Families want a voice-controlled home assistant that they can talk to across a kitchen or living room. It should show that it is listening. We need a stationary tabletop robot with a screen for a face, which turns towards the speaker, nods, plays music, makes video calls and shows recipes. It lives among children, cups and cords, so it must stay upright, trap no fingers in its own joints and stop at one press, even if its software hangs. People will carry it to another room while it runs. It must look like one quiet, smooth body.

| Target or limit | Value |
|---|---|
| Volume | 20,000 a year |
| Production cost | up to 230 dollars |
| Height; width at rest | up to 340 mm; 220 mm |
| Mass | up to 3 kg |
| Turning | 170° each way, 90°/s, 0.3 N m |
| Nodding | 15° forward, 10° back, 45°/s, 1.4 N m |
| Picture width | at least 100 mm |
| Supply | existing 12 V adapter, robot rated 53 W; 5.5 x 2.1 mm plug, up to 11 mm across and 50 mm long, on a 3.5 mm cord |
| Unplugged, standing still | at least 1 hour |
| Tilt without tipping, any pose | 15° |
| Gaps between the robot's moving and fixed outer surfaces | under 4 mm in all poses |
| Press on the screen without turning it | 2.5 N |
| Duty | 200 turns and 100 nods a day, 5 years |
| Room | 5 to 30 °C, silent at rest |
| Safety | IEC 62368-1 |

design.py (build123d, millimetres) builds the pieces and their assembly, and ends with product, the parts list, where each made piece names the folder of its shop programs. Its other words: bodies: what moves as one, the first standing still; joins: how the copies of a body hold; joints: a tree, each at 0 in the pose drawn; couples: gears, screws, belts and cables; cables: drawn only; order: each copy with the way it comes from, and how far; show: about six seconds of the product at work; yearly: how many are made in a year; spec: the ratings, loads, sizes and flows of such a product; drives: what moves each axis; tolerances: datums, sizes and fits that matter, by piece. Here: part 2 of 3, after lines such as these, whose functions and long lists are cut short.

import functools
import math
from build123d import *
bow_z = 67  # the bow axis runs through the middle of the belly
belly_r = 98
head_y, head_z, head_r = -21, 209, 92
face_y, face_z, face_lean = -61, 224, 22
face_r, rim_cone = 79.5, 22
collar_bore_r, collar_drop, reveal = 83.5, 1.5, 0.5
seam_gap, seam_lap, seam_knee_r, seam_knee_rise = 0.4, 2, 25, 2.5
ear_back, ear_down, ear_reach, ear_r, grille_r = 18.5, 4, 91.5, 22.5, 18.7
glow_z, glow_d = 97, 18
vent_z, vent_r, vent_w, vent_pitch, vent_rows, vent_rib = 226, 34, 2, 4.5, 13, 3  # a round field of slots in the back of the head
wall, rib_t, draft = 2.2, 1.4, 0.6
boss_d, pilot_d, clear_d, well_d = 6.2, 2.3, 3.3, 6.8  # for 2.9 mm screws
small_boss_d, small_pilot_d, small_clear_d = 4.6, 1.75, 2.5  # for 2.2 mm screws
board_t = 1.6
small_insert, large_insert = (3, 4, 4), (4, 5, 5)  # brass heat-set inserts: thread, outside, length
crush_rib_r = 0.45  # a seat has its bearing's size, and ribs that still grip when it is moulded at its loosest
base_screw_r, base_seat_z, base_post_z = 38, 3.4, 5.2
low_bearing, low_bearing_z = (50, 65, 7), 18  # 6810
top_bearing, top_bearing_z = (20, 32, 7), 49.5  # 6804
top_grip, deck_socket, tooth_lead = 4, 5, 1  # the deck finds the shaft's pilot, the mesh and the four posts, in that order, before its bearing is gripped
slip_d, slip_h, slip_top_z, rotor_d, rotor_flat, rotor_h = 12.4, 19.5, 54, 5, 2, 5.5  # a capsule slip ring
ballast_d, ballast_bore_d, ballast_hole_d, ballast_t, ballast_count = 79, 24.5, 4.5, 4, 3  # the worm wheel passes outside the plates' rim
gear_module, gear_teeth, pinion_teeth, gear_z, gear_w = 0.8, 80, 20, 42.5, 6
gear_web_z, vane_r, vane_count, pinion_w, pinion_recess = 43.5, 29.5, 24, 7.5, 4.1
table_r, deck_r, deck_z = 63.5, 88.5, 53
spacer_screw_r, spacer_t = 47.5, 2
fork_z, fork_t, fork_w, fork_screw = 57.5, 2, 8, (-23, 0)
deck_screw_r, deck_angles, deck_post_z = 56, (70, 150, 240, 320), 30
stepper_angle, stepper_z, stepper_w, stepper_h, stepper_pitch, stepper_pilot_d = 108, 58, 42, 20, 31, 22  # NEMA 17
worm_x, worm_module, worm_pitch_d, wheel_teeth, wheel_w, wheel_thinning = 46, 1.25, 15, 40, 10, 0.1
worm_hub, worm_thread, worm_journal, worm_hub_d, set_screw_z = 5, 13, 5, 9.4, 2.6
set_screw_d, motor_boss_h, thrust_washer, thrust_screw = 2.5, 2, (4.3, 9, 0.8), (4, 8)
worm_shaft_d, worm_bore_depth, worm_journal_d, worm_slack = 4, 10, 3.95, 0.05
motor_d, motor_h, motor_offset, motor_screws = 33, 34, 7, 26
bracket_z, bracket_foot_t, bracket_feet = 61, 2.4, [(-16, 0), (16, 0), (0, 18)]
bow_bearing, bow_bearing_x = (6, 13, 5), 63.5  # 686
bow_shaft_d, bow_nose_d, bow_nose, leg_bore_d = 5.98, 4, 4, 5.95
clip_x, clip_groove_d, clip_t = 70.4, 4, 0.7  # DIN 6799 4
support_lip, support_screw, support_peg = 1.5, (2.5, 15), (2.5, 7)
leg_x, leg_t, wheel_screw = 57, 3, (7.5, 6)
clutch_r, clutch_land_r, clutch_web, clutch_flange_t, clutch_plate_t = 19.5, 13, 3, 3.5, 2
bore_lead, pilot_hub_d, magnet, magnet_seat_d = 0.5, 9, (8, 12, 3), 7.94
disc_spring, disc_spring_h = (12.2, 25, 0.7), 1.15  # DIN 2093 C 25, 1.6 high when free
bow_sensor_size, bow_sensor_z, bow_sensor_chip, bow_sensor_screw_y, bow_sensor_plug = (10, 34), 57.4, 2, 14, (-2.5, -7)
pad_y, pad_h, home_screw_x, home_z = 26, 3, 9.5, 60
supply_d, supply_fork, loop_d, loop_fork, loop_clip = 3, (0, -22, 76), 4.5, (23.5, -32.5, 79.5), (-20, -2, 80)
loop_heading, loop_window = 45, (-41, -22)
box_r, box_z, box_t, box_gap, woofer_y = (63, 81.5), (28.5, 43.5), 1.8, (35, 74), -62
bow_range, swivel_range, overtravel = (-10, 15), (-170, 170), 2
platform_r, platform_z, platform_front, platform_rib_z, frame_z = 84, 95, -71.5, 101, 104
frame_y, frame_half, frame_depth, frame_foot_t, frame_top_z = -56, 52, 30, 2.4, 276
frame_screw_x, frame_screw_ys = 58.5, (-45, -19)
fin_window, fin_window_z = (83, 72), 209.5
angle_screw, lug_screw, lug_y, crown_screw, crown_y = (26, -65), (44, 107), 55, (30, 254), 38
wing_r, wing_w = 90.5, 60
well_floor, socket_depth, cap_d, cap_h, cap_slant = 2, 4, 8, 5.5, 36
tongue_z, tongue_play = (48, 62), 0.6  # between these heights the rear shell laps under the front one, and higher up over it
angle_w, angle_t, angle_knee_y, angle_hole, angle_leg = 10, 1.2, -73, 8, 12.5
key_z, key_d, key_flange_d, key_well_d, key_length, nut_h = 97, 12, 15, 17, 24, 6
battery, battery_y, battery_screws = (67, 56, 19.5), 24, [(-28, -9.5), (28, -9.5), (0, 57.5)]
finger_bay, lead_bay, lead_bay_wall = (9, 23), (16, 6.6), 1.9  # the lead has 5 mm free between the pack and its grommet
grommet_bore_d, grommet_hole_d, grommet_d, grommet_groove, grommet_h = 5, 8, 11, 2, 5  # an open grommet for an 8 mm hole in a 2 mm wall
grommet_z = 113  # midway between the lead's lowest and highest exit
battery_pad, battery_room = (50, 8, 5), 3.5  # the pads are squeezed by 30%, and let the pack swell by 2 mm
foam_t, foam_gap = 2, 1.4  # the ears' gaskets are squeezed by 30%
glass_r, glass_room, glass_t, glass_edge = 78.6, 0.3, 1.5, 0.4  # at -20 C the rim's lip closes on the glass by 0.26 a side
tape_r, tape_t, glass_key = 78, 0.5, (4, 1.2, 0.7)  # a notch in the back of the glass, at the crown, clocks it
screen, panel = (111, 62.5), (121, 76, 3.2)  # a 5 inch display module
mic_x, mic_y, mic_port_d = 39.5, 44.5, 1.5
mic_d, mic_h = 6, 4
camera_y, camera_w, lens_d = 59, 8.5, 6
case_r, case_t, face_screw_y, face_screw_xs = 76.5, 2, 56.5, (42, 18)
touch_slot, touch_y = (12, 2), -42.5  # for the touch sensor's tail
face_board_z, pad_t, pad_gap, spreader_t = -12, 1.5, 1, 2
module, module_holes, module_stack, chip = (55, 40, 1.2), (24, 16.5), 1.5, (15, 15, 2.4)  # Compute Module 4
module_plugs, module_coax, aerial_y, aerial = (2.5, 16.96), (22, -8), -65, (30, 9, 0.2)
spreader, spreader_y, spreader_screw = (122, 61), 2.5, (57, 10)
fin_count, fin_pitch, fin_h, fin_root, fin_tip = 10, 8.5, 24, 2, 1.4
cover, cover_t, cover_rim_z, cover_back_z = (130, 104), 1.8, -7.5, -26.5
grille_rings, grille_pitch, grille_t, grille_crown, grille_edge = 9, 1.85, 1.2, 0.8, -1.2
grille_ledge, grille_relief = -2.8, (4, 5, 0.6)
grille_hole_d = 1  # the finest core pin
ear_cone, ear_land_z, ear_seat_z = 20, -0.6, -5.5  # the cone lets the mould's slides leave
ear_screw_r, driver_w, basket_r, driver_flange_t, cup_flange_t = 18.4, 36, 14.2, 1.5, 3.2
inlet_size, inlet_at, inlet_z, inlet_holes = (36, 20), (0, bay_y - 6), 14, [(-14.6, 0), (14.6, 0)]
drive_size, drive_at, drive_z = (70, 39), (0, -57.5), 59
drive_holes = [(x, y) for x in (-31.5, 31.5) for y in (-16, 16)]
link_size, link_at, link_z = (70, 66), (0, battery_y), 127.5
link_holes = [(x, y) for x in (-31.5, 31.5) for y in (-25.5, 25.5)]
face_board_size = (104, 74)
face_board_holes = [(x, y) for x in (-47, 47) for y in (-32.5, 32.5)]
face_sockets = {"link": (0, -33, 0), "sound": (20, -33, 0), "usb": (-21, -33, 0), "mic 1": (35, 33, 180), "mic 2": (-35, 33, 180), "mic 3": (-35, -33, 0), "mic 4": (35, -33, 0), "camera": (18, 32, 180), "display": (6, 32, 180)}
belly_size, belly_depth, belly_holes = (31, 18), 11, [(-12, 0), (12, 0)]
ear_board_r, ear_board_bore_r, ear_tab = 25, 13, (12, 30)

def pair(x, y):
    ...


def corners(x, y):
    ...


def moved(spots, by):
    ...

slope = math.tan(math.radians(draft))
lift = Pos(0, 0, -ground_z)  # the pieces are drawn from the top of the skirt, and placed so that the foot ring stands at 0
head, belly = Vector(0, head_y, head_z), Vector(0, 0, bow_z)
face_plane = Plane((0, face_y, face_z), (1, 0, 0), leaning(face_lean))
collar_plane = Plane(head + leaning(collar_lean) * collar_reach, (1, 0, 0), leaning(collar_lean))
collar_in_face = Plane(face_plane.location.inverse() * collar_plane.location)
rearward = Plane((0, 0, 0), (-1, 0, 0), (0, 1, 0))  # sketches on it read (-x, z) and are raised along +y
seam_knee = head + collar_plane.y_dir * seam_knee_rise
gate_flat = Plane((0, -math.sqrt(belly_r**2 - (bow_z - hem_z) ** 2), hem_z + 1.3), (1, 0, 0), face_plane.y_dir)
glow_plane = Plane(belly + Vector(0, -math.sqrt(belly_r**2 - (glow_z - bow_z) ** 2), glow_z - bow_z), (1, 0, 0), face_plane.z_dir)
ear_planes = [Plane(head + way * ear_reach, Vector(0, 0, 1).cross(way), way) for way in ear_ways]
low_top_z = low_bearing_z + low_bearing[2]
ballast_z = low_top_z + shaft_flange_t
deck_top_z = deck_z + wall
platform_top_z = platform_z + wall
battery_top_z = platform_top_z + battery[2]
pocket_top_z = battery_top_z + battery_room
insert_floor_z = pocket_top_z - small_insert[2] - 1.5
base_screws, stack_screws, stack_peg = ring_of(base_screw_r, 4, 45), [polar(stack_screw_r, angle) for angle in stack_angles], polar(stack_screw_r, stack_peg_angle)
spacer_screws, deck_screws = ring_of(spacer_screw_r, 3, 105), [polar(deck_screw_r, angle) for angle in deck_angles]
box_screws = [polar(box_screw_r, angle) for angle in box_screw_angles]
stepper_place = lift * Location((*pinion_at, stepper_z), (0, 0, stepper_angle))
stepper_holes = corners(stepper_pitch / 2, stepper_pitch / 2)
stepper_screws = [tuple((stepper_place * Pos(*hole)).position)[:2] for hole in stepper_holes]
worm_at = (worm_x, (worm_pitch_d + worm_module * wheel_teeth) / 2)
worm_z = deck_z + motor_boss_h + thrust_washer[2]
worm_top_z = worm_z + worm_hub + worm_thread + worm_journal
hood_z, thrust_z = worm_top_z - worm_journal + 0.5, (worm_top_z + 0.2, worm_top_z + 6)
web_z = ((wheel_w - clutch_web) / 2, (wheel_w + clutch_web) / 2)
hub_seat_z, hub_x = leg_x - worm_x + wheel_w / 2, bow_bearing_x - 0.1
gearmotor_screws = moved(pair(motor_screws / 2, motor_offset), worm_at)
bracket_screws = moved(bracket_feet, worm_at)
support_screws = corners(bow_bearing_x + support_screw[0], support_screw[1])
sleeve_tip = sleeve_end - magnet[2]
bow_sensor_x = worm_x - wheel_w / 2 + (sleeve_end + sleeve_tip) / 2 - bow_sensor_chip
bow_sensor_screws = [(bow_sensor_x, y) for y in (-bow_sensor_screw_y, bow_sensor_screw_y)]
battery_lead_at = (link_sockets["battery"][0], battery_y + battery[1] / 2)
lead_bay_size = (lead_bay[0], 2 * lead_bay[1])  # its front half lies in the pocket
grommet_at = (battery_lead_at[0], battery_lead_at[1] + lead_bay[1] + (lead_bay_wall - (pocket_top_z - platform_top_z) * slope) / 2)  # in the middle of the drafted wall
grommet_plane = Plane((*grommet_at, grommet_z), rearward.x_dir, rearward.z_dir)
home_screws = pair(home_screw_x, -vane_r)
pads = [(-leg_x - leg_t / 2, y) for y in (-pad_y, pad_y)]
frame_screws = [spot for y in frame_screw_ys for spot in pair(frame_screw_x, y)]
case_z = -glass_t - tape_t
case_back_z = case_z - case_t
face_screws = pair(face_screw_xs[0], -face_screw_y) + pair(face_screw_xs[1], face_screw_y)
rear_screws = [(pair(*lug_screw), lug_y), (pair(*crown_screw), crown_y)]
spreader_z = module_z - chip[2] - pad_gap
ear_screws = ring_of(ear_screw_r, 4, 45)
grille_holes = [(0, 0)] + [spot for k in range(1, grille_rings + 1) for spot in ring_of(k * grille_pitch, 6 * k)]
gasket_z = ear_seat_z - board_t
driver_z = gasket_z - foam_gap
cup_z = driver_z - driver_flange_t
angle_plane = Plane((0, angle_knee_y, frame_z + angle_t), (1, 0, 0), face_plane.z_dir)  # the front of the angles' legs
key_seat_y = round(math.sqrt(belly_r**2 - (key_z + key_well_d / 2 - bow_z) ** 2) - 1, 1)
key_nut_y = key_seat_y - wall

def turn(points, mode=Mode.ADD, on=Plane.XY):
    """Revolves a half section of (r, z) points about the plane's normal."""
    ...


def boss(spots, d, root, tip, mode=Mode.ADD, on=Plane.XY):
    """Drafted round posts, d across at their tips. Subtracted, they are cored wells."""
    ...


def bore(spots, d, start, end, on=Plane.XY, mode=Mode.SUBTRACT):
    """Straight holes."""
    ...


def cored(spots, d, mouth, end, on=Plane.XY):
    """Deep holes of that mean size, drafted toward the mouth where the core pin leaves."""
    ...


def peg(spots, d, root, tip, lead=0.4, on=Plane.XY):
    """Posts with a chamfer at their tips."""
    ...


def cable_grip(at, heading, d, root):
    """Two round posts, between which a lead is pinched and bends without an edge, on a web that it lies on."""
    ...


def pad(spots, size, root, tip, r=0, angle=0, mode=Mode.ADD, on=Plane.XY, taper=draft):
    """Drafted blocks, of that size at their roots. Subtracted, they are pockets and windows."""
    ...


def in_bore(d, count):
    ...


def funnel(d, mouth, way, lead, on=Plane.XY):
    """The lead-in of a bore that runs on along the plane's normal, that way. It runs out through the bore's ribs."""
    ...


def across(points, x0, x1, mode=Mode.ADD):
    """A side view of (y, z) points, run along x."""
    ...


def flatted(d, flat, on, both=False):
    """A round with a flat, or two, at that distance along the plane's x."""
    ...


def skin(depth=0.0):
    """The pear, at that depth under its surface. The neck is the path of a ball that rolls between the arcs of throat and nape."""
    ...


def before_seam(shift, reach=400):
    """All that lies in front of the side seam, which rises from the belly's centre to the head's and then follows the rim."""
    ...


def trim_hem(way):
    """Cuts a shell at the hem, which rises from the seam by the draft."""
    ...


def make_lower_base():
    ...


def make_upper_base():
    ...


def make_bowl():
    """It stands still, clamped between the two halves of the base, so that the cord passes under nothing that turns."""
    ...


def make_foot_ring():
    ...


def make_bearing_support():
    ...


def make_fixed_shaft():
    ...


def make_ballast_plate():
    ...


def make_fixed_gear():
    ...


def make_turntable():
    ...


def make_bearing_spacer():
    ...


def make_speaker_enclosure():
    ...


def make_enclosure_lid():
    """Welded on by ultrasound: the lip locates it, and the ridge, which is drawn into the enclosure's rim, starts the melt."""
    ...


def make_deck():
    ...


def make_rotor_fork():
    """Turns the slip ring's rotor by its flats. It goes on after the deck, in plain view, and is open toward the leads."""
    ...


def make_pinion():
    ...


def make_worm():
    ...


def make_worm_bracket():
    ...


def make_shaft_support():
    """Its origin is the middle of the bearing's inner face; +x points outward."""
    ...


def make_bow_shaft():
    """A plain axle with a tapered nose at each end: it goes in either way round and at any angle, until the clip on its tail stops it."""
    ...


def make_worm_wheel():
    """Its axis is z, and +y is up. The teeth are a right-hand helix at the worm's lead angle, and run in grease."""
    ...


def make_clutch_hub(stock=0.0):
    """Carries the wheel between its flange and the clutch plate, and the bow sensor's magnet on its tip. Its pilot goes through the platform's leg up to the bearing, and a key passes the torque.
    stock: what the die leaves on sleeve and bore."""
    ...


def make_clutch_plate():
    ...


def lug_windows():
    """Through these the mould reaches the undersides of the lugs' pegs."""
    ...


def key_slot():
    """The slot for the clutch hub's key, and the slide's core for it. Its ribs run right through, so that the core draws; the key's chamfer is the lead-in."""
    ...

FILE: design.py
def make_platform():
    drop = deck_top_z + pad_h - bow_z
    front, rear = ([Vector(0, y, drop).rotate(Axis.X, angle) + belly for y in ys] for ys, angle in (((-31, 0), -bow_range[1] - overtravel), ((0, 31), overtravel - bow_range[0])))
    stop_leg = [(-33, platform_z), *[(p.Y, p.Z) for p in front + rear], (33, platform_z)]
    wheel_leg = [(-16, platform_z), (-13, bow_z - 2), (-5, bow_z + drop), (5, bow_z + drop), (13, bow_z - 2), (16, platform_z)]
    with BuildPart() as legs:
        across(stop_leg, -leg_x - 5, -leg_x + 1)
        across(wheel_leg, leg_x - 1, leg_x + 5)
        screw_z = bow_z + wheel_screw[1]
        with BuildSketch(Plane.XZ):
            for side in (1, -1):
                Polygon(*[(side * (x + way * (z - screw_z) * slope), z) for x, way, z in ((leg_x, -1, 50), (leg_x + leg_t, 1, 50), (leg_x + leg_t, 1, platform_z), (leg_x, -1, platform_z))][::side], align=None)
        extrude(amount=50, both=True, mode=Mode.INTERSECT)
    with BuildPart() as part:
        turn([(0, platform_z), (platform_r, platform_z), (platform_r - 0.1, platform_rib_z), (platform_r - 1.8, platform_rib_z), (platform_r - 1.9, platform_top_z), (0, platform_top_z)])
        # wings that back both shells across the seam
        with BuildSketch(Plane.XY.offset(platform_z)):
            Circle(wing_r)
            Rectangle(2 * wing_r + 2, wing_w, mode=Mode.INTERSECT)
        extrude(amount=wall)
        chord = math.sqrt(platform_r**2 - platform_front**2)
        pad([(0, platform_front + 0.9)], (2 * chord - 4, 1.8), platform_top_z, platform_rib_z)
        across([(platform_front + 0.05, platform_z - 1), (platform_front + 0.15, platform_rib_z + 1), (-90, platform_rib_z + 1), (-90, platform_z - 1)], -60, 60, Mode.SUBTRACT)
        for y in (frame_screw_ys[0], 0, 45):
            pad([(0, y)], (2 * math.sqrt((platform_r - 1) ** 2 - y * y), rib_t), platform_top_z, platform_rib_z)
        pad(pair(angle_screw[0], -35.5), (rib_t, 70), platform_top_z, platform_rib_z)
        pad(pair(frame_screw_x, 0), (rib_t, 117), platform_top_z, platform_rib_z)
        posts = frame_screws + pair(*angle_screw)
        boss(posts, boss_d, platform_top_z, frame_z)
        cored(posts, pilot_d, frame_z, platform_z)
        # the battery's pocket is its fire enclosure: the wall runs on round two bays for fingers and one for the lead, and is open only at the lead's grommet
        bays = (battery[0] + 2 * finger_bay[0], finger_bay[1])
        pad([(0, battery_y)], (battery[0] + 4.6, battery[1] + 4.6), platform_top_z, pocket_top_z, r=2.5)
        pad([(0, battery_y)], [side + 3.7 for side in bays], platform_top_z, pocket_top_z, r=4)
        pad([battery_lead_at], [side + 2 * lead_bay_wall for side in lead_bay_size], platform_top_z, pocket_top_z, r=4)
        boss(battery_screws, 2 * small_insert[1], platform_top_z, pocket_top_z)
        pad([(0, battery_y)], (battery[0] + 0.9, battery[1] + 0.9), pocket_top_z, platform_top_z, r=0.6, mode=Mode.SUBTRACT)
        bore(battery_screws, small_insert[1], pocket_top_z, insert_floor_z)
        boss(battery_screws, small_insert[1], platform_z, insert_floor_z - 2, Mode.SUBTRACT)
        pad([(0, battery_y)], bays, pocket_top_z, platform_top_z, r=2.2, mode=Mode.SUBTRACT)
        pad([battery_lead_at], lead_bay_size, pocket_top_z, platform_top_z, r=2.2, mode=Mode.SUBTRACT)
        # the grommet's slot: round at the bottom, with a lead-in at its mouth
        with BuildSketch(grommet_plane):
            r, depth = grommet_hole_d / 2 + 0.05, pocket_top_z - grommet_z
            side = [(r, 0), (r + depth * slope, depth - bore_lead), (r + depth * slope + bore_lead, depth)]
            Polygon(*side, *[(-x, z) for x, z in side[::-1]], align=None)
            Circle(r)
        extrude(amount=grommet_groove, both=True, mode=Mode.SUBTRACT)
        # a window to reach the bow loop, the window that it rises through, its grip near the axis, and room for the standby key
        pad([loop_window], (14, 30), platform_z, platform_top_z, r=4, mode=Mode.SUBTRACT, taper=0)
        cable_grip(loop_clip, 0, loop_d, platform_z)
        pad([(0, platform_r)], (26, 2 * (platform_r - key_seat_y + key_length + 3)), platform_rib_z + 1, platform_z, r=3, mode=Mode.SUBTRACT)
        pad([(0, -26)], (46, 28), platform_z, platform_top_z, r=6, mode=Mode.SUBTRACT, taper=0)
        # lugs for the rear shell's lower screws, cored from below
        lugs = pair(lug_screw[0], lug_y - socket_depth - 5)
        pad(lugs, (boss_d + 1.2, 9), platform_top_z, lug_screw[1] + boss_d / 2 + 0.4)
        pad(lugs, (3.2, 5), platform_z, lug_screw[1] - boss_d / 2, mode=Mode.SUBTRACT)
        add(lug_windows(), mode=Mode.SUBTRACT)
        peg(pair(*lug_screw), boss_d, lug_y - socket_depth - 1, lug_y, 0.8, rearward)
        cored(pair(*lug_screw), pilot_d, lug_y + 0.1, lug_y - 9, rearward)
        # legs, their gussets, and their hubs
        add(legs.part)
        with BuildPart():
            pad(corners(leg_x + 10, 12), (16, rib_t + 0.2), platform_z, platform_z - 17)
            with BuildSketch(Plane.XZ):
                Polygon((-leg_x - 2, platform_z - 16), (leg_x + 2, platform_z - 16), (leg_x + 17, platform_z), (-leg_x - 17, platform_z), align=None)
            extrude(amount=20, both=True, mode=Mode.INTERSECT)
        axle = Plane(belly, (0, 1, 0), (1, 0, 0))
        turn([(0, -leg_x - 1), (5.5, -leg_x - 1), (5.4, 1.4 - hub_x), (4, -hub_x), (0, -hub_x)], on=axle)
        boss([(0, 0)], pilot_hub_d + 3.6, leg_x + 1, hub_x - 1.4, on=axle)
        # the shaft comes from +x through the clutch hub, which has its pilot in that leg; the other leg has a funnel, and ribs that grip the shaft without play
        bore([(0, 0)], pilot_hub_d + 0.1, leg_x - 1, hub_x, axle)
        bore([(0, 0)], leg_bore_d, 1 - leg_x, -hub_x, axle)
        bore(in_bore(bow_bearing[0], 4), 2 * crush_rib_r, -leg_x - 0.2, -hub_x, axle, Mode.ADD)
        funnel(leg_bore_d, 0.2 - leg_x, -1, 2 * bore_lead, axle)
        # the clutch hub's screws, and a slot whose ribs grip the flanks of its key
        bore(pair(wheel_screw[0], screw_z), clear_d, leg_x - 1, leg_x + leg_t + 1, Plane.YZ)
        add(key_slot(), mode=Mode.SUBTRACT)
    return part.part


def make_battery_cover():
    with BuildPart() as part:
        top = pocket_top_z + 2
        with BuildSketch(Plane.XY.offset(pocket_top_z)):
            with Locations((0, battery_y)):
                RectangleRounded(battery[0] + 4.2, battery[1] + 4.2, 2.5)
                RectangleRounded(battery[0] + 2 * finger_bay[0] + 3.3, finger_bay[1] + 3.3, 4)
            with Locations(battery_lead_at):
                RectangleRounded(*[side + 2 * lead_bay_wall for side in lead_bay_size], 4)
            with Locations(*battery_screws):
                Circle(5)
        extrude(amount=2)
        # a tongue shuts the slot; its hollow end lies in the grommet's groove, and never meets the lead
        pad([grommet_at], (grommet_hole_d - 0.2, grommet_groove - 0.3), pocket_top_z, grommet_z + 2.5, taper=1)
        bore([(0, 0)], grommet_hole_d, -grommet_groove, grommet_groove, grommet_plane)
        boss(moved(link_holes, link_at), small_boss_d, top, link_z)
        cored(moved(link_holes, link_at), small_pilot_d, link_z, top - 0.4)
        bore(battery_screws, clear_d, pocket_top_z, top)
    return part.part


def make_battery_pad():
    with BuildPart() as part:
        with BuildSketch():
            RectangleRounded(*battery_pad[:2], 2)
        extrude(amount=battery_pad[2])
    return part.part


def frame_front(depth):
    """The side view of the upper frame, that far behind its front: upright, then parallel to the face."""
    top = face_plane.from_local_coords((0, 100, -frame_depth - depth))
    knee = top - face_plane.y_dir * ((top.Y - frame_y - depth) / face_plane.y_dir.Y)
    return [(frame_y + depth, frame_z - 10), (knee.Y, knee.Z), (top.Y, top.Z)]


def make_upper_frame():
    top_z, rim = frame_top_z, 2.5
    upright = rearward.offset(frame_y)
    with BuildSketch(upright) as outline:
        Polygon((-frame_half, frame_z - 8), (frame_half, frame_z - 8), (frame_half, 254), (25, top_z), (-25, top_z), (-frame_half, 254), align=None)
        fillet(vertices().filter_by(lambda v: v.Y > 200), 10)
    with BuildSketch(upright.offset(70)) as inside:
        add(outline.sketch_local)
        offset(amount=70 * slope - rim)
    with BuildPart() as channel:
        extrude(inside.sketch, -70, taper=draft)
        across(frame_front(wall) + [(-90, 320), (-90, 90)], -60, 60, Mode.SUBTRACT)
    with BuildPart() as part:
        extrude(outline.sketch, 70, taper=draft)
        foot_end = frame_screw_ys[1] + 6
        crest = face_plane.from_local_coords((0, 100, -frame_depth - 8))
        across(frame_front(0) + [(crest.Y, crest.Z), (-14, 225), (-30, 165), (foot_end, frame_z + 6), (foot_end, frame_z - 10)], -60, 60, Mode.INTERSECT)
        add(channel.part, mode=Mode.SUBTRACT)
        split(bisect_by=Plane.XY.offset(frame_z))
        pad(pair(frame_half + 5, (frame_y + foot_end) / 2), (13, foot_end - frame_y), frame_z, frame_z + frame_foot_t, taper=0)
        bore(frame_screws, clear_d, frame_z, frame_z + frame_foot_t)
        # windows for the leads and for the computer's fins
        pad([(0, frame_z + 12)], (2 * lug_screw[0] + 8, 56), frame_y - 1, frame_y + wall + 1, r=8, mode=Mode.SUBTRACT, on=rearward, taper=0)
        pad([(0, fin_window_z)], fin_window, frame_y - 1, 0, r=3, mode=Mode.SUBTRACT, on=rearward, taper=0)
        # holes for the face's screws, and hollow posts toward the rear shell
        holes = [face_plane.from_local_coords((x, y, -frame_depth - wall / 2)) for x, y in face_screws]
        bore([(p.X, p.Z) for p in holes], clear_d + 0.4, frame_y, 0, rearward)
        with BuildPart():
            boss(pair(*crown_screw), well_d + 3.4, -25, crown_y - 9, on=rearward)
            peg(pair(*crown_screw), boss_d, crown_y - 9, crown_y, 0.8, rearward)
            split(bisect_by=face_plane.offset(-frame_depth - 1), keep=Keep.BOTTOM)
        boss(pair(*crown_screw), well_d, -25, crown_y - 11, Mode.SUBTRACT, rearward)
        cored(pair(*crown_screw), pilot_d, crown_y, crown_y - 9, rearward)
    return part.part


def core_passage():
    """The way by which the mould's core leaves the front shell, square to the face. Toward it the wall thickens at the neck and the crown."""
    depth = wall - 0.1
    inner, knee = skin(depth), seam_knee + Vector(0, seam_lap, 0)
    down, side = (belly - seam_knee).normalized(), Vector(1, 0, 0)
    rays = [(knee + down * drop, side) for drop in range(60, 0, -10)] + [(knee, side.rotate(Axis(knee, collar_plane.z_dir), angle)) for angle in range(0, 90, 15)]
    rim = [face_plane.to_local_coords(max((hit for hit, _ in inner.find_intersection_points(Axis(start, way))), key=way.dot)) for start, way in rays]
    crown = face_plane.to_local_coords(knee + collar_plane.y_dir * (head_r - depth - seam_knee_rise - seam_lap / 2))
    outlines = []
    for z in (-150, 10):
        half = [p - Vector(p.X, max(p.Y, 0), 0).normalized() * (z - p.Z) * slope + Vector(0, 0, z - p.Z) for p in rim + [crown]]
        points = half + [Vector(-p.X, p.Y, z) for p in half[-2::-1]]
        flare = [Vector(side * x, y, z) for side, x, y in ((-1, 120, half[0].Y - 20), (-1, 120, -260), (1, 120, -260), (1, 120, half[0].Y - 20))]
        outlines.append(Wire([Edge.make_spline(points), *Wire.make_polygon([points[-1], *flare, points[0]], close=False).edges()]))
    return face_plane.location * Solid.make_loft(outlines, ruled=True)


def tongue_band(margin):
    """The heights at which the lap of the seam changes sides: the two laps together lock the halves against a push on either. Its lower end slants with the front shell's draw."""
    low, high, fall = tongue_z[0] - margin, tongue_z[1] + margin, 20 * math.tan(math.radians(face_lean + 3))
    with BuildPart() as band:
        across([(-20, low + fall), (20, low - fall), (20, high), (-20, high)], -120, 120)
    return band.part


def make_front_shell():
    with BuildPart() as outer:
        add(skin())
        split(bisect_by=collar_plane.offset(-reveal), keep=Keep.BOTTOM)
        fillet(faces().filter_by(GeomType.PLANE)[0].edges(), 1)
        add(before_seam(-seam_gap / 2), mode=Mode.INTERSECT)
    with BuildPart() as lip:
        add(skin(wall / 2 + 0.05))
        add(before_seam(seam_lap), mode=Mode.INTERSECT)
        add(before_seam(-3), mode=Mode.SUBTRACT)
        split(bisect_by=Plane.XY.offset(tongue_z[1] + tongue_play))
    with BuildPart() as rebate:
        add(skin(wall / 2 - 0.05))
        add(before_seam(-seam_lap - seam_gap), mode=Mode.SUBTRACT)
        add(tongue_band(tongue_play), mode=Mode.INTERSECT)
    with BuildPart() as room:
        add(skin(wall))
        split(bisect_by=collar_plane.offset(-reveal - wall), keep=Keep.BOTTOM)
        add(core_passage(), mode=Mode.INTERSECT)
    with BuildPart() as fittings:
        angles = pair(angle_screw[0], -angle_hole)
        boss(angles, boss_d, 25, 0, on=angle_plane)
        cored(angles, pilot_d, 0, 9.6, angle_plane)
        boss([(0, 0)], glow_d + 2.4, 5, 0.3 - belly_depth, on=glow_plane)
        pad([(0, -glow_d / 2 - 1)], (glow_d + 6, 11), -belly_depth, 6, mode=Mode.SUBTRACT, on=glow_plane)  # the lamp's hood is open below, where it passes the bowl's rim
        boss(belly_holes, small_boss_d, 5, -belly_depth, on=glow_plane)
        cored(belly_holes, small_pilot_d, -belly_depth, 6 - belly_depth, glow_plane)
        add(skin(wall / 2 + 0.05), mode=Mode.INTERSECT)
    with BuildPart() as part:
        add(outer.part)
        add(lip.part)
        add(room.part, mode=Mode.SUBTRACT)
        add(rebate.part, mode=Mode.SUBTRACT)
        # the belly's corners thin toward the seam, so that the mould's core leaves them
        boss([(0, 0)], 2 * (belly_r - wall - 0.15), -30, 0, Mode.SUBTRACT, Plane(belly, (1, 0, 0), face_plane.z_dir))
        add(fittings.part)
        with BuildPart(mode=Mode.SUBTRACT):  # the belly lamp glows through a thinned wall
            boss([(0, 0)], glow_d - 0.4, -belly_depth, 5, on=glow_plane)
            add(skin(1.4), mode=Mode.INTERSECT)
        # the opening for the face, with a land on which the rim bears
        with BuildSketch(collar_plane.offset(-reveal - 0.5)) as land:
            with Locations((0, -collar_drop)):
                Circle(collar_bore_r + 1.2)
        extrude(land.sketch, reveal + 0.5)
        with BuildSketch(collar_plane) as opening:
            with Locations((0, -collar_drop)):
                Circle(collar_bore_r)
        extrude(opening.sketch, reveal + wall + 0.5, dir=face_plane.z_dir, both=True, mode=Mode.SUBTRACT)
        trim_hem(-1)
        split(bisect_by=gate_flat)  # a narrow flat under the hem, where the gate is cut off
    return part.part


def make_shell_angle():
    """Ties the front shell to the platform."""
    with BuildPart() as part:
        with BuildSketch(Plane.YZ.offset(-angle_w / 2)):
            with BuildLine() as outside:
                toe = angle_plane.from_local_coords((0, -angle_leg, 0))
                FilletPolyline((angle_screw[1] + 5, frame_z + angle_t), (angle_knee_y, frame_z + angle_t), (toe.Y, toe.Z), radius=2 * angle_t)
                offset(amount=angle_t, side=Side.LEFT)
            make_face()
        extrude(amount=angle_w, dir=(1, 0, 0))
        bore([(0, angle_screw[1])], clear_d, frame_z, frame_z + angle_t)
        bore([(0, -angle_hole)], clear_d, -angle_t, 0, angle_plane)
    return part.part


def on_ear_cone(z):
    return ear_r + (z - ear_land_z) * math.tan(math.radians(ear_cone)), z


def make_rear_shell():
    with BuildPart() as room:
        add(skin(wall))
        for plane in ear_planes:  # flat seats for the lamp boards
            with Locations(plane.offset(ear_seat_z + 5)):
                Box(90, 2 * ear_board_r + 2, 10, mode=Mode.SUBTRACT)
        boss([(0, key_z)], key_well_d + 3.2, belly_r, key_nut_y, Mode.SUBTRACT, rearward)
    with BuildPart() as rebate:
        add(skin(wall / 2 - 0.05))
        add(before_seam(seam_lap + seam_gap), mode=Mode.INTERSECT)
        split(bisect_by=Plane.XY.offset(tongue_z[1]))
    with BuildPart() as tongue:
        add(skin(wall / 2 + 0.05))
        add(before_seam(3), mode=Mode.INTERSECT)
        add(before_seam(-seam_lap), mode=Mode.SUBTRACT)
        add(tongue_band(0), mode=Mode.INTERSECT)
    with BuildPart() as bosses:  # their sockets find the posts before the seam closes
        for spots, y in rear_screws:
            boss(spots, cap_d + 2.2, y + 35, y - socket_depth, on=rearward)
            for x, z in spots:
                r, mouth = boss_d / 2 + 0.15, y - socket_depth
                turn([(0, mouth), (r + 1, mouth), (r + 0.05, mouth + 1), (r, y), (0, y)], Mode.SUBTRACT, Plane(rearward.from_local_coords((x, z, 0)), rearward.x_dir, rearward.z_dir))
        add(skin(wall / 2 + 0.05), mode=Mode.INTERSECT)
    with BuildPart() as part:
        add(skin())
        for plane in ear_planes:  # the swelling round each ear
            with BuildSketch(Plane(plane.origin, plane.x_dir, -plane.y_dir)):
                with BuildLine():
                    ThreePointArc((ear_r + 8, -5.1), (ear_r + 4, -3.05), (ear_r + 0.7, ear_land_z))
                    Polyline((ear_r + 0.7, ear_land_z), (0, ear_land_z), (0, -8), (ear_r + 8, -8), (ear_r + 8, -5.1))
                make_face()
            revolve(axis=Axis(plane.origin, plane.z_dir))
        add(before_seam(seam_gap / 2), mode=Mode.SUBTRACT)
        add(tongue.part)
        add(room.part, mode=Mode.SUBTRACT)
        add(rebate.part, mode=Mode.SUBTRACT)
        add(bosses.part)
        for plane in ear_planes:
            land = on_ear_cone(ear_seat_z + 0.4)
            turn([(0, 1), on_ear_cone(1), land, (land[0], ear_seat_z - 1), (0, ear_seat_z - 1)], Mode.SUBTRACT, plane)
        # four capped screw wells: this shell comes off first
        for spots, y in rear_screws:
            seat_y = cap_place(*spots[0]).position.Y - cap_h
            boss(spots, boss_d, seat_y, y + well_floor, Mode.SUBTRACT, rearward)
            boss(spots, cap_d, seat_y + 2 * cap_h, seat_y, Mode.SUBTRACT, rearward)
            bore(spots, clear_d, y, y + well_floor, rearward)
        # the standby key's seat, low enough that a push doesn't tip the robot
        bore([(0, key_z)], key_d + 0.2, key_nut_y - 1, key_seat_y, rearward)
        boss([(0, key_z)], key_well_d, belly_r, key_seat_y, Mode.SUBTRACT, rearward)
        # the vent, by which the air leaves that comes in under the hem and through the bowl's slots
        with BuildSketch(rearward.offset(crown_y)):
            for k in range(vent_rows):
                rise = (k - (vent_rows - 1) / 2) * vent_pitch
                length = math.sqrt(vent_r**2 - rise**2) - vent_rib / 2
                with Locations(*pair((length + vent_rib) / 2, vent_z + rise)):
                    SlotOverall(length, vent_w)
        extrude(amount=belly_r, mode=Mode.SUBTRACT)
        trim_hem(1)
    return part.part


def make_screw_cap():  # a soft plug, flush with the back, with a notch to pry it out by
    top = Plane.XY.rotated((-cap_slant, 0, 0))
    with BuildPart() as hollow:
        boss([(0, 0)], cap_d - 3.6, -cap_h, 3)
        split(bisect_by=top.offset(-1.2), keep=Keep.BOTTOM)
    with BuildPart() as part:
        boss([(0, 0)], cap_d, -cap_h, 3)
        chamfer(edges().sort_by(Axis.Z)[0], 0.4)
        split(bisect_by=top, keep=Keep.BOTTOM)
        pad([(0, -cap_d / 2)], (2.6, 1.8), 4, 0, mode=Mode.SUBTRACT)
        add(hollow.part, mode=Mode.SUBTRACT)
    return part.part


# ---- Face: x to the side, y up the face, z out of the glass
def make_face_rim():
    with BuildPart() as part:
        lip_z, ledge_z, deep = -glass_edge, case_back_z - 2, -35
        outside = lambda z: face_r + (lip_z - z) * math.tan(math.radians(rim_cone))
        turn([(glass_r + glass_room, lip_z), (face_r, lip_z), (outside(deep), deep), (outside(deep) - 2.3, deep), (outside(ledge_z) - 2.3, ledge_z), (case_r + 1, ledge_z), (case_r + 1, case_z), (glass_r + glass_room, case_z)])
        split(bisect_by=collar_in_face)
        # the ledge under the case, which enters the shell at the chin
        turn([(case_r + 0.45, case_z), (case_r + 2, case_z), (case_r + 1.9, ledge_z), (case_r - 2, ledge_z), (case_r - 2, case_back_z), (case_r + 0.45, case_back_z)])
        # keys that clock the case, and the tape and the glass
        pad([(0, case_r - 0.5)], (3.8, 3), case_back_z, case_z - 0.2, taper=0)
        pad([(0, glass_r - 0.2)], (glass_key[0] - 0.3, glass_key[1] + 0.2), case_z, glass_key[2] - glass_t - 0.2, taper=5)
    return part.part


def make_face_case():
    tray_z, mics = case_z - panel[2], corners(mic_x, mic_y)
    with BuildPart() as part:
        bore([(0, 0)], 2 * case_r, case_back_z, case_z, mode=Mode.ADD)
        pad([(0, 0)], (panel[0] + 3.6, panel[1] + 3.6), case_back_z, tray_z - 1.8, r=2)
        # posts that reach back to the frame, cored from the front
        boss(face_screws, boss_d, case_back_z, -frame_depth)
        cored(face_screws, pilot_d, -frame_depth, 9 - frame_depth)
        boss(face_screws, 3, case_z, 10.5 - frame_depth, Mode.SUBTRACT)
        boss(mics, mic_d + 2.4, case_back_z, case_back_z - 3.4)
        pad([(0, camera_y)], (camera_w + 2.7, camera_w + 2.7), case_back_z, case_back_z - 2.5, r=1)
        boss(face_board_holes, small_boss_d, tray_z - 1, face_board_z)
        boss(corners(*spreader_screw), small_boss_d, tray_z - 1, spreader_z)
        # the openings: display, camera, microphones and the touch sensor's tail
        pad([(0, 0)], (panel[0] + 0.4, panel[1] + 0.4), case_z, tray_z, r=0.5, mode=Mode.SUBTRACT)
        pad([(0, 0)], (panel[0] - 15, panel[1] - 19), tray_z, tray_z - 1.8, r=4, mode=Mode.SUBTRACT, taper=0)
        bore([(0, camera_y)], lens_d + 0.4, case_back_z, case_z)
        pad([(0, camera_y)], (camera_w + 0.2, camera_w + 0.2), case_back_z, case_back_z - 3, mode=Mode.SUBTRACT, taper=0)
        bore(mics, mic_d - 0.3, case_back_z - 3.4, case_back_z)
        pad([(0, touch_y)], touch_slot, case_back_z, case_z, r=0.6, mode=Mode.SUBTRACT, taper=0)
        bore(mics, mic_port_d, case_back_z, case_z)
        bore(face_board_holes, small_pilot_d, face_board_z, face_board_z + 5.6)
        cored(corners(*spreader_screw), small_pilot_d, spreader_z, spreader_z + 8.5)
        pad([(0, case_r)], (4, 4.4), case_back_z, case_z, mode=Mode.SUBTRACT, taper=0)
    return part.part

def make_glass_tape():
    with BuildPart() as part:
        with BuildSketch():
            Circle(tape_r)
            with Locations((0, glass_r)):
                RectangleRounded(glass_key[0], 2 * glass_key[1], 0.5, mode=Mode.SUBTRACT)
            RectangleRounded(*screen, 0.5, mode=Mode.SUBTRACT)
            with Locations(*corners(mic_x, mic_y)):
                Circle(1.5, mode=Mode.SUBTRACT)
            with Locations((0, camera_y)):
                Circle(lens_d / 2 - 0.5, mode=Mode.SUBTRACT)
            with Locations((0, touch_y)):
                RectangleRounded(*touch_slot, 0.6, mode=Mode.SUBTRACT)
        extrude(amount=tape_t)
    return part.part


def make_heat_spreader():
    """A finned extrusion, its base on z = 0. The fins run up the face, and stand out through cover and frame into the head's free air.
    370 cm2 give 4.5 K/W, and pad and base 2 K/W more: at 5 W in air of 35 C the chip has 68 C."""
    with BuildPart() as part:
        with BuildSketch(Plane.XZ):
            Rectangle(spreader[0], spreader_t, align=(Align.CENTER, Align.MIN))
            with GridLocations(fin_pitch, 1, fin_count, 1):
                Polygon((-fin_root / 2, 0), (-fin_tip / 2, -fin_h), (fin_tip / 2, -fin_h), (fin_root / 2, 0), align=None)
            fillet(vertices().filter_by(lambda v: abs(v.Y) < 0.01 and abs(v.X) < spreader[0] / 2 - 1), 1.5)
            fillet(vertices().filter_by(lambda v: v.Y < 0.01 - fin_h or abs(v.X) > spreader[0] / 2 - 1), 0.5)
        extrude(amount=spreader[1] / 2, both=True)
        bore(moved(corners(*spreader_screw), (0, -spreader_y)), small_clear_d, 0, spreader_t)
    return part.part


def cover_notches():
    """Ways for the two harnesses with the aerial's lead, and for the camera's lead."""
    with BuildPart() as notches:
        pad([(-6, -cover[1] / 2)], (36, 12), cover_rim_z, cover_back_z + 6, taper=5)
        pad([(-8, cover[1] / 2)], (20, 12), cover_rim_z, cover_rim_z - 7, taper=5)
    return notches.part


def make_face_cover():
    notches = cover_notches()
    with BuildPart() as part:
        seat_z, screws = spreader_z - spreader_t, corners(*spreader_screw)
        pad([(0, 0)], cover, cover_rim_z, cover_back_z, r=26, taper=1.5)
        fillet(edges().group_by(Axis.Z)[0], 2.5)
        pad([(0, 0)], [side - 2 * cover_t for side in cover], cover_rim_z, cover_back_z + cover_t, r=26 - cover_t, mode=Mode.SUBTRACT, taper=1.5)
        boss(screws, 8, cover_back_z + cover_t, seat_z)
        bore(screws, 5, cover_back_z, seat_z - cover_t)
        bore(screws, small_clear_d, seat_z - cover_t, seat_z)
        pad([(0, spreader_y + 4)], (fin_window[0], spreader[1] + 10), cover_back_z, cover_back_z + cover_t, r=2, mode=Mode.SUBTRACT, taper=0)  # for the fins
        add(notches, mode=Mode.SUBTRACT)
        pad([(-face_sockets["usb"][0], face_sockets["usb"][1])], (14, 10), cover_back_z, cover_back_z + cover_t, r=2, mode=Mode.SUBTRACT, taper=0)  # for the USB plug that loads the software
    return part.part


# ---- Ears: z out of the ear, y up
def ledge_relief():  # the gate's vestige under the grille's skirt stands in it
    with BuildPart() as relief:
        pad([(grille_r - 1.2, 0)], grille_relief[:2], ear_seat_z, grille_ledge + grille_relief[2], r=0.5, taper=3)
    return relief.part


def make_light_ring():
    relief = ledge_relief()
    with BuildPart() as part:
        back, ledge, mouth = ear_seat_z + 1.4, grille_ledge, ear_screw_r - 2.3
        turn([(ear_r, ear_land_z), (ear_r, -0.3), (ear_r - 0.4, 0), (grille_r + 0.1, grille_edge), (grille_r + 0.1, ledge), (mouth, ledge), (mouth, back), on_ear_cone(back)])
        add(relief, mode=Mode.SUBTRACT)
        boss(ear_screws, 4.3, back, driver_z)
        cored(ear_screws, small_pilot_d, driver_z, ledge - 0.5)
    return part.part


def grille_dome():
    with BuildPart() as part:
        edge, crown, ledge = grille_edge, grille_crown, grille_ledge
        with BuildSketch(Plane.XZ):
            with BuildLine():
                TangentArc((0, crown), (grille_r, edge), tangent=(1, 0))
                Polyline((grille_r, edge), (grille_r, ledge), (grille_r - 1.2, ledge), (grille_r - 1.2, edge + 0.25 - grille_t))
                TangentArc((0, crown - grille_t), (grille_r - 1.2, edge + 0.25 - grille_t), tangent=(1, 0))
                Line((0, crown - grille_t), (0, crown))
            make_face()
        revolve(axis=Axis.Z)
    return part.part


def make_ear_grille():
    with BuildPart() as part:
        add(grille_dome())
        with BuildSketch(Plane.XY.offset(grille_ledge)):
            with Locations(*grille_holes):
                Circle(grille_hole_d / 2)
        extrude(amount=5, mode=Mode.SUBTRACT)
    return part.part


def make_ear_gasket():  # seals the speaker, and presses the lamp board on its seat
    with BuildPart() as part:
        with BuildSketch():
            Circle(ear_screw_r - 2.3)
            Circle(ear_board_bore_r, mode=Mode.SUBTRACT)
        extrude(amount=foam_t)
    return part.part


def make_ear_cup():
    with BuildPart() as part:
        pad([(0, 0)], (driver_w, driver_w), 0, -2, r=4.5, taper=0)
        boss(ear_screws, 5.6, -2, -cup_flange_t)
        turn([(0, -1), (basket_r + 1.9, -1), (basket_r + 1.4, -17.5), (basket_r - 0.6, -19.5), (0, -19.5)])
        turn([(0, 0), (basket_r + 0.6, 0), (basket_r + 0.2, -0.4), (basket_r - 0.3, -16.8), (basket_r - 1.3, -17.8), (0, -17.8)], Mode.SUBTRACT)
        bore(ear_screws, small_clear_d, -cup_flange_t, 0)
        bore([(0, -11.3)], 2.4, -20, -17)
    return part.part


# ---- Bare boards
def board(size, holes, spacers=()):
    with BuildPart() as part:
        with BuildSketch():
            RectangleRounded(*size, 2)
            with Locations(*holes):
                Circle(1.35, mode=Mode.SUBTRACT)
        extrude(amount=board_t)
        if spacers:
            bore(spacers, 3.7, 0, board_t)
    return part.part


def make_inlet_board():
    return board(inlet_size, inlet_holes)


def make_drive_board():
    return board(drive_size, drive_holes)


def make_link_board():
    return board(link_size, link_holes)


def make_face_board():
    return board(face_board_size, face_board_holes, corners(*module_holes))


def make_belly_board():
    return board(belly_size, belly_holes)


def make_ear_board():
    with BuildPart() as part:
        with BuildSketch():
            Circle(ear_board_r)
            with Locations((0, -ear_tab[1] / 2)):
                RectangleRounded(*ear_tab, 2)
            fillet(vertices().filter_by(lambda v: abs(abs(v.X) - ear_tab[0] / 2) < 0.01 and v.Y > -ear_board_r), 1)
            Circle(ear_board_bore_r, mode=Mode.SUBTRACT)
            with Locations(*ear_screws):
                Circle(2.3, mode=Mode.SUBTRACT)
        extrude(amount=board_t)
    return part.part


# ---- Bought parts
def make_screw(d, length, head_d, head_h, point=0.8):
    with BuildPart() as part:
        tip = d * (0.1 if point > 0.5 else 0.38)
        turn([(0, -length), (tip, -length), (d / 2, point * d - length), (d / 2, 0), (head_d / 2, 0), (head_d / 2, head_h * 0.5), (head_d * 0.32, head_h), (0, head_h)])
        with Locations((0, 0, head_h)):
            for angle in (0, 90):
                Box(head_d * 0.5, d * 0.22, head_h, rotation=(0, 0, angle), mode=Mode.SUBTRACT)
    return part.part


def make_set_screw(d, length):
    with BuildPart() as part:
        turn([(0, -length), (0.3 * d, -length), (d / 2, 0.2 * d - length), (d / 2, 0), (0, 0)])
        with BuildSketch():
            RegularPolygon(d / 4, 6, major_radius=False)
        extrude(amount=-0.4 * length, mode=Mode.SUBTRACT)
    return part.part


def make_insert(thread, d, length):
    with BuildPart() as part:
        turn([(thread / 2, -length), (d / 2, -length), (d / 2, 0), (thread / 2, 0)])
    return part.part


def make_disc_spring():
    with BuildPart() as part:
        inner, outer, t = disc_spring[0] / 2, disc_spring[1] / 2, disc_spring[2]
        turn([(inner, 0), (inner + 0.6, 0), (outer, disc_spring_h - t), (outer, disc_spring_h), (outer - 0.6, disc_spring_h), (inner, t)])
    return part.part


def make_slip_ring():
    with BuildPart() as part:
        bore([(0, 0)], slip_d, -slip_h, 0, mode=Mode.ADD)
        chamfer(edges().sort_by(Axis.Z)[-1], 0.3)
        bore([(0, 0)], rotor_d + 0.05, -8, 0)
    return part.part


def make_slip_rotor():
    with BuildPart() as part:
        bore([(0, 0)], rotor_d, -8, rotor_h - 3, mode=Mode.ADD)
        extrude(flatted(rotor_d, rotor_flat, Plane.XY.offset(rotor_h - 3), both=True), 3)
    return part.part


def make_clip():
    with BuildPart() as part:
        with BuildSketch():
            Circle(4.5)
            Circle(clip_groove_d / 2, mode=Mode.SUBTRACT)
            Polygon((0, -1.67), (1.2, -1.67), (5, -2.6), (5, 2.6), (1.2, 1.67), (0, 1.67), align=None, mode=Mode.SUBTRACT)
        extrude(amount=clip_t)
    return part.part


def make_washer(bore_d, d, t):
    with BuildPart() as part:
        turn([(bore_d / 2, 0), (d / 2, 0), (d / 2, t), (bore_d / 2, t)])
    return part.part


def make_ring(size, outer):
    """One ring of a ball bearing."""
    inside, outside, width = size[0] / 2, size[1] / 2, size[2]
    race = inside + (outside - inside) * 0.315
    with BuildPart() as part:
        if outer:
            turn([(race + 0.2, 0), (outside - 0.3, 0), (outside, 0.3), (outside, width - 0.3), (outside - 0.3, width), (race + 0.2, width)])
        else:
            turn([(inside, 0), (race, 0), (race, width), (inside, width)])
    return part.part


def make_bumper():
    with BuildPart() as part:
        turn([(0, 0), (4, 0), (3.35, -pad_h), (0, -pad_h)])
    return part.part


def make_grommet():
    with BuildPart() as part:
        bore([(0, 0)], grommet_d, -grommet_h / 2, grommet_h / 2, mode=Mode.ADD)
        bore([(0, 0)], grommet_bore_d, -grommet_h / 2, grommet_h / 2)
        fillet(edges().filter_by(GeomType.CIRCLE), 1)
        turn([(grommet_hole_d / 2, -grommet_groove / 2), (grommet_d, -grommet_groove / 2), (grommet_d, grommet_groove / 2), (grommet_hole_d / 2, grommet_groove / 2)], Mode.SUBTRACT)
    return part.part


def make_swivel_motor():
    with BuildPart() as part:
        pad([(0, 0)], (stepper_w, stepper_w), 0, stepper_h, taper=0)
        chamfer(edges().filter_by(Axis.Z), 4)
        pad([(0, stepper_w / 2)], (16, 10), stepper_h - 9, stepper_h - 1, taper=0)
        bore([(0, 0)], stepper_pilot_d, -2, 0, mode=Mode.ADD)
        bore([(0, 0)], 5.05, -2, 8)
        bore(stepper_holes, 3, 0, 4.5)
    return part.part


def make_swivel_output():
    with BuildPart() as part:
        bore([(0, 0)], 5, -4, 8, mode=Mode.ADD)
        extrude(flatted(5, 2, Plane.XY.offset(-16)), 12)
    return part.part


def make_bow_motor():
    with BuildPart() as part:
        r = motor_d / 2
        turn([(0, 0), (r, 0), (r, -12), (r - 0.5, -12), (r - 0.5, 2 - motor_h), (r - 1.5, 1 - motor_h), (4, 1 - motor_h), (4, -motor_h), (0, -motor_h)], on=Plane((0, motor_offset, 0)))
        bore([(0, 0)], 14.5, 0, motor_boss_h, mode=Mode.ADD)
        bore([(0, 0)], worm_shaft_d + 0.03, -5, motor_boss_h)
        bore(pair(motor_screws / 2, motor_offset), 3, -5.5, 0)
    return part.part


def make_bow_output():
    with BuildPart() as part:
        bore([(0, 0)], worm_shaft_d - 0.02, -5, 3.5, mode=Mode.ADD)
        extrude(flatted(worm_shaft_d - 0.02, 1.5, Plane.XY.offset(3.5)), 8.5)
    return part.part


def make_bow_sensor():
    with BuildPart() as part:
        pad([(0, 0)], bow_sensor_size, 0, board_t, r=1, taper=0)
        pad([(bow_sensor_chip, 0)], (3, 3), board_t, board_t + 0.9, taper=0)
        pad([bow_sensor_plug], (3.5, 6), board_t, board_t + 3, taper=0)
        bore(moved(bow_sensor_screws, (-bow_sensor_x, 0)), small_clear_d, 0, board_t)
    return part.part


def make_home_sensor():
    with BuildPart() as part:
        pad([(0, 0)], (25, 10), 0, board_t, r=1, taper=0)
        pad([(0, 0)], (5, 8), 0, -10.7, taper=0)
        pad([(0, 0)], (6, 3), -5.5, -11, mode=Mode.SUBTRACT, taper=0)
        pad([(-3, 2.5)], (6, 3.5), board_t, board_t + 3, taper=0)
        bore(pair(home_screw_x, 0), small_clear_d, 0, board_t)
    return part.part


def make_glass():
    with BuildPart() as part:
        Cylinder(glass_r, glass_t, align=(Align.CENTER, Align.CENTER, Align.MAX))
        fillet(edges().sort_by(Axis.Z)[-1], glass_edge)
        chamfer(edges().sort_by(Axis.Z)[0], 0.3)
        pad([(0, glass_r)], (glass_key[0], 2 * glass_key[1]), -glass_t, glass_key[2] - glass_t, r=0.5, mode=Mode.SUBTRACT, taper=0)
        bore(corners(mic_x, mic_y), mic_port_d, -glass_t, 0)
    return part.part


def make_block(length, width, height):
    """Battery, display, thermal pad and aerial: plain blocks under z = 0."""
    with BuildPart() as part:
        Box(length, width, height, align=(Align.CENTER, Align.CENTER, Align.MAX))
    return part.part


def make_processor():
    """The computer module, under z = 0: its two plugs in their sockets, its board, the processor and the aerial's socket."""
    with BuildPart() as part:
        back = -module_stack - module[2]
        pad([(0, 0)], module[:2], -module_stack, back, r=3, taper=0)
        pad([(-module_plugs[0], side * module_plugs[1]) for side in (1, -1)], (22.6, 3.4), -module_stack, 0, taper=0)
        pad([(0, 0)], chip[:2], back, back - chip[2], taper=0)
        bore([module_coax], 2, back, back - 1.2, mode=Mode.ADD)
        bore(corners(*module_holes), 2.7, back, -module_stack)
    return part.part


def make_module_spacer():
    with BuildPart() as part:
        turn([(1.25, 1.4), (1.75, 1.4), (1.75, 0), (2.55, 0), (2.55, -module_stack), (1.25, -module_stack)])
    return part.part


def make_camera():
    with BuildPart() as part:
        pad([(0, 0)], (camera_w, camera_w), 0, -3.5, taper=0)
        bore([(0, 0)], lens_d, 0, case_t - 0.2, mode=Mode.ADD)
        bore([(0, 0)], 2.5, case_t - 0.6, case_t)
    return part.part


def make_microphone():
    with BuildPart() as part:
        bore([(0, 0)], mic_d, -mic_h, 0, mode=Mode.ADD)
        bore([(0, 0)], mic_port_d, -1.5, 0)
    return part.part


def make_speaker():
    with BuildPart() as part:
        pad([(0, 0)], (driver_w, driver_w), 0, -driver_flange_t, r=4.5, taper=0)
        turn([(0, 0), (12.9, 0), (12.4, 0.9), (11.3, 0.9), (10.8, 0)])
        turn([(0, -1), (basket_r, -1), (basket_r - 0.2, -3), (10, -8), (10, -15), (9, -16), (0, -16)])
        turn([(0, 1), (10.8, 1), (10.8, 0), (5.5, -2.5), (3, -1.5), (0, -1.2)], Mode.SUBTRACT)
        bore(ear_screws, small_clear_d, -driver_flange_t, 0)
    return part.part


def make_key():
    with BuildPart() as part:
        turn([(0, 1.1), (4.8, 1.1), (4.8, 0.7), (5.2, 0.7), (5.2, 1.1), (key_flange_d / 2 - 0.3, 1), (key_flange_d / 2, 0.7), (key_flange_d / 2, 0), (key_d / 2, 0), (key_d / 2, -11), (5, -11), (5, 4 - key_length), (0, 4 - key_length)])
        pad(pair(2.2, 0), (0.5, 2), 4 - key_length, -key_length, taper=0)
    return part.part


def make_thin_nut(d, across_flats, height):
    with BuildPart() as part:
        with BuildSketch():
            RegularPolygon(across_flats / 2, 6, major_radius=False)
            Circle(d / 2, mode=Mode.SUBTRACT)
        extrude(amount=height)
    return part.part


# ---- Places
def down(spots, z, place=lift):
    """Screws driven downward, their heads at z."""
    return [place * Pos(x, y, z) for x, y in spots]


def cap_place(x, z):
    at, normal = skin().find_intersection_points(Axis((x, 200, z), (0, -1, 0)))[0]
    return lift * Plane(at, normal.cross(rearward.z_dir), rearward.z_dir).offset(-0.1).location


def from_behind(place, spots, z):
    return [place * Location((x, y, z), (180, 0, 0)) for x, y in spots]


face, ears = lift * face_plane.location, [lift * plane.location for plane in ear_planes]
inlet_place, drive_place, link_place = lift * Pos(*inlet_at, inlet_z), lift * Pos(*drive_at, drive_z), lift * Pos(*link_at, link_z)
face_board_place = face * Location((0, 0, face_board_z), (0, 180, 0))
belly_place = lift * glow_plane.offset(-belly_depth - board_t).location
ear_board_places = [ear * Pos(0, 0, gasket_z) for ear in ears]
woofer_place = lift * Location((0, woofer_y, box_z[0] - driver_flange_t), (180, 0, 0))
pinion_place = stepper_place * Rot(0, 0, 180 / pinion_teeth)
pinion_z, push_ring = gear_z - tooth_lead - stepper_z, (4.9, 10, 0.25)
sides = [lift * Pos(0, 0, bow_z) * Rot(0, 0, angle) for angle in (0, 180)]
bow_bearing_places = [side * Location((bow_bearing_x, 0, 0), (0, 90, 0)) for side in sides]
wheel_place = lift * Plane.YZ.offset(worm_x - wheel_w / 2).location * Pos(0, bow_z)
clutch_spring_z = web_z[0] - clutch_plate_t - disc_spring_h

if __name__ == "__main__":
    screw, stack_screw = make_screw(2.9, 9.5, 5.5, 2.4), make_screw(2.9, 38, 5.5, 2.4)
    board_screw, cover_screw = make_screw(2.2, 6.5, 4.2, 1.8), make_screw(2.2, 9.5, 4.2, 1.8)
    motor_screw, module_screw = make_screw(3, 6, 5.6, 2.4, 0.12), make_screw(2.5, 4, 5, 2.1, 0.12)
    ballast, support, clip, bumper = make_ballast_plate(), make_shaft_support(), make_clip(), make_bumper()
    bow_inner, bow_outer = make_ring(bow_bearing, False), make_ring(bow_bearing, True)
    light_ring, grille, ear_board, gasket, speaker, cup = make_light_ring(), make_ear_grille(), make_ear_board(), make_ear_gasket(), make_speaker(), make_ear_cup()
    microphone, shell_angle, thin_nut, module_spacer = make_microphone(), make_shell_angle(), make_thin_nut(key_d, 18, nut_h), make_module_spacer()
    spacer, foam_pad, cap, cover_insert = make_washer(6.1, 8, support_lip + 0.1), make_battery_pad(), make_screw_cap(), make_insert(*small_insert)
    assembly = Compound(children=[
        lift * make_upper_base(),  # Upper base-1
        lift * make_lower_base(),  # Lower base-1
        Location() * make_foot_ring(),  # Foot ring-1
        inlet_place * make_inlet_board(),  # Inlet board-1
        lift * make_bearing_support(),  # Bearing support-1
        lift * make_fixed_shaft(),  # Fixed shaft-1
        *[lift * Pos(0, 0, ballast_z + k * ballast_t) * ballast for k in range(ballast_count)],  # Ballast plate
        lift * make_fixed_gear(),  # Fixed gear-1
        lift * Pos(0, 0, low_bearing_z) * make_ring(low_bearing, False),  # Lower bearing inner ring-1
        lift * Pos(0, 0, low_bearing_z) * make_ring(low_bearing, True),  # Lower bearing outer ring-1
        lift * Pos(0, 0, top_bearing_z) * make_ring(top_bearing, False),  # Upper bearing inner ring-1
        lift * Pos(0, 0, top_bearing_z) * make_ring(top_bearing, True),  # Upper bearing outer ring-1
        *[place * screw for place in from_behind(lift, base_screws, base_seat_z)],  # Base screw
        *[place * board_screw for place in down(inlet_holes, board_t, inlet_place)],  # Inlet board screw
        *[place * stack_screw for place in down(stack_screws, gear_web_z + wall)],  # Stack screw
        lift * make_bowl(),  # Bowl-1
        lift * Pos(0, 0, slip_top_z) * make_slip_ring(),  # Slip ring-1
        lift * Pos(0, 0, slip_top_z) * make_slip_rotor(),  # Slip ring rotor-1
        lift * make_turntable(),  # Turntable-1
        lift * make_bearing_spacer(),  # Bearing spacer-1
        lift * make_speaker_enclosure(),  # Speaker enclosure-1
        lift * make_enclosure_lid(),  # Enclosure lid-1
        woofer_place * speaker,  # Bowl speaker-1
        lift * make_deck(),  # Deck-1
        lift * make_rotor_fork(),  # Rotor fork-1
        stepper_place * make_swivel_motor(),  # Swivel motor-1
        pinion_place * make_swivel_output(),  # Swivel motor shaft-1
        pinion_place * Pos(0, 0, pinion_z) * make_pinion(),  # Pinion-1
        pinion_place * Pos(0, 0, pinion_z + pinion_recess - push_ring[2]) * make_washer(*push_ring),  # Pinion ring-1
        lift * Pos(*worm_at, deck_z) * make_bow_motor(),  # Bow motor-1
        lift * Pos(*worm_at, deck_z) * Rot(0, 0, -90) * make_bow_output(),  # Bow motor shaft-1
        lift * Pos(*worm_at, deck_z + motor_boss_h) * make_washer(*thrust_washer),  # Thrust washer-1
        lift * Pos(*worm_at, worm_z) * make_worm(),  # Worm-1
        lift * Pos(*worm_at, worm_z + set_screw_z) * Location((0, -4.5, 0), (90, 0, 0)) * make_set_screw(set_screw_d, 3),  # Set screw-1
        lift * Pos(*worm_at, worm_top_z + thrust_screw[1]) * make_set_screw(*thrust_screw),  # Thrust screw-1
        lift * Pos(*worm_at, thrust_z[1]) * make_thin_nut(thrust_screw[0], 7, 2),  # Thrust nut-1
        lift * Pos(*worm_at) * make_worm_bracket(),  # Worm bracket-1
        lift * Pos(*worm_at, thrust_z[1]) * make_insert(*large_insert),  # Thrust insert-1
        *[side * Pos(bow_bearing_x, 0) * support for side in sides],  # Shaft support
        *[place * bow_inner for place in bow_bearing_places],  # Bow bearing inner ring
        *[place * bow_outer for place in bow_bearing_places],  # Bow bearing outer ring
        lift * Pos(bow_sensor_x, 0, bow_sensor_z) * make_bow_sensor(),  # Bow sensor-1
        lift * Pos(0, -vane_r, home_z) * make_home_sensor(),  # Home sensor-1
        *[place * bumper for place in from_behind(lift, pads, deck_top_z)],  # Stop pad
        drive_place * make_drive_board(),  # Drive board-1
        *[place * screw for place in down(spacer_screws, low_top_z + spacer_t)],  # Spacer screw
        *[place * screw for place in down(box_screws, box_z[0] + box_t)],  # Enclosure screw
        *[place * board_screw for place in down(ear_screws, 0, woofer_place)],  # Bowl speaker screw
        *[place * screw for place in down(deck_screws, deck_post_z + 2)],  # Deck screw
        *[place * motor_screw for place in from_behind(lift, stepper_screws, stepper_z - wall)],  # Swivel motor screw
        *[place * motor_screw for place in down(gearmotor_screws, deck_top_z)],  # Bow motor screw
        *[place * screw for place in down(bracket_screws, bracket_z + bracket_foot_t)],  # Bracket screw
        *[place * screw for place in down(support_screws, deck_top_z + 2.2)],  # Support screw
        *[place * board_screw for place in down(bow_sensor_screws, bow_sensor_z + board_t)],  # Bow sensor screw
        lift * Pos(*fork_screw, fork_z + fork_t) * board_screw,  # Fork screw-1
        *[place * board_screw for place in down(home_screws, home_z + board_t)],  # Home sensor screw
        *[place * board_screw for place in down(drive_holes, board_t, drive_place)],  # Drive board screw
        lift * Pos(0, 0, bow_z) * make_bow_shaft(),  # Bow shaft-1
        *[place * Pos(0, 0, bow_bearing[2] + 0.05) * spacer for place in bow_bearing_places],  # Shaft spacer
        *[side * Location((clip_x, 0, 0), (0, 90, 0)) * Rot(0, 0, 90) * clip for side in sides],  # Shaft clip
        wheel_place * make_worm_wheel(),  # Worm wheel-1
        wheel_place * make_clutch_hub(),  # Clutch hub-1
        wheel_place * Pos(0, 0, web_z[0] - clutch_plate_t) * make_clutch_plate(),  # Clutch plate-1
        wheel_place * Pos(0, 0, clutch_spring_z) * make_disc_spring(),  # Clutch spring-1
        wheel_place * Pos(0, 0, clutch_spring_z - nut_h) * thin_nut,  # Clutch nut-1
        wheel_place * Pos(0, 0, sleeve_tip) * make_washer(*magnet),  # Bow magnet-1
        lift * make_platform(),  # Platform-1
        *[place * cover_insert for place in down(battery_screws, pocket_top_z)],  # Cover insert
        lift * Pos(0, battery_y, battery_top_z) * make_block(*battery),  # Battery-1
        lift * grommet_plane.location * make_grommet(),  # Battery grommet-1
        *[lift * Pos(0, battery_y + y, pocket_top_z - battery_pad[2]) * foam_pad for y in (-21, 21)],  # Battery pad
        lift * make_battery_cover(),  # Battery cover-1
        link_place * make_link_board(),  # Link board-1
        lift * make_upper_frame(),  # Upper frame-1
        face * Pos(0, aerial_y, case_back_z) * make_block(*aerial),  # Aerial-1
        lift * make_rear_shell(),  # Rear shell-1
        *[cap_place(*spot) * cap for spots, _ in rear_screws for spot in spots],  # Screw cap
        lift * make_front_shell(),  # Front shell-1
        *[lift * Pos(x, 0) * shell_angle for x, _ in pair(*angle_screw)],  # Shell angle
        belly_place * make_belly_board(),  # Belly board-1
        lift * rearward.location * Pos(0, key_z, key_seat_y) * make_key(),  # Standby key-1
        lift * rearward.location * Pos(0, key_z, key_nut_y - nut_h) * thin_nut,  # Key nut-1
        *[ear * light_ring for ear in ears],  # Light ring
        *[ear * grille for ear in ears],  # Ear grille
        *[place * ear_board for place in ear_board_places],  # Ear board
        *[ear * Pos(0, 0, gasket_z - foam_t) * gasket for ear in ears],  # Ear gasket
        *[ear * Pos(0, 0, driver_z) * speaker for ear in ears],  # Speaker
        *[ear * Pos(0, 0, cup_z) * cup for ear in ears],  # Ear cup
        face * make_face_rim(),  # Face rim-1
        face * make_face_case(),  # Face case-1
        face * Pos(0, 0, case_z) * make_block(*panel),  # Display-1
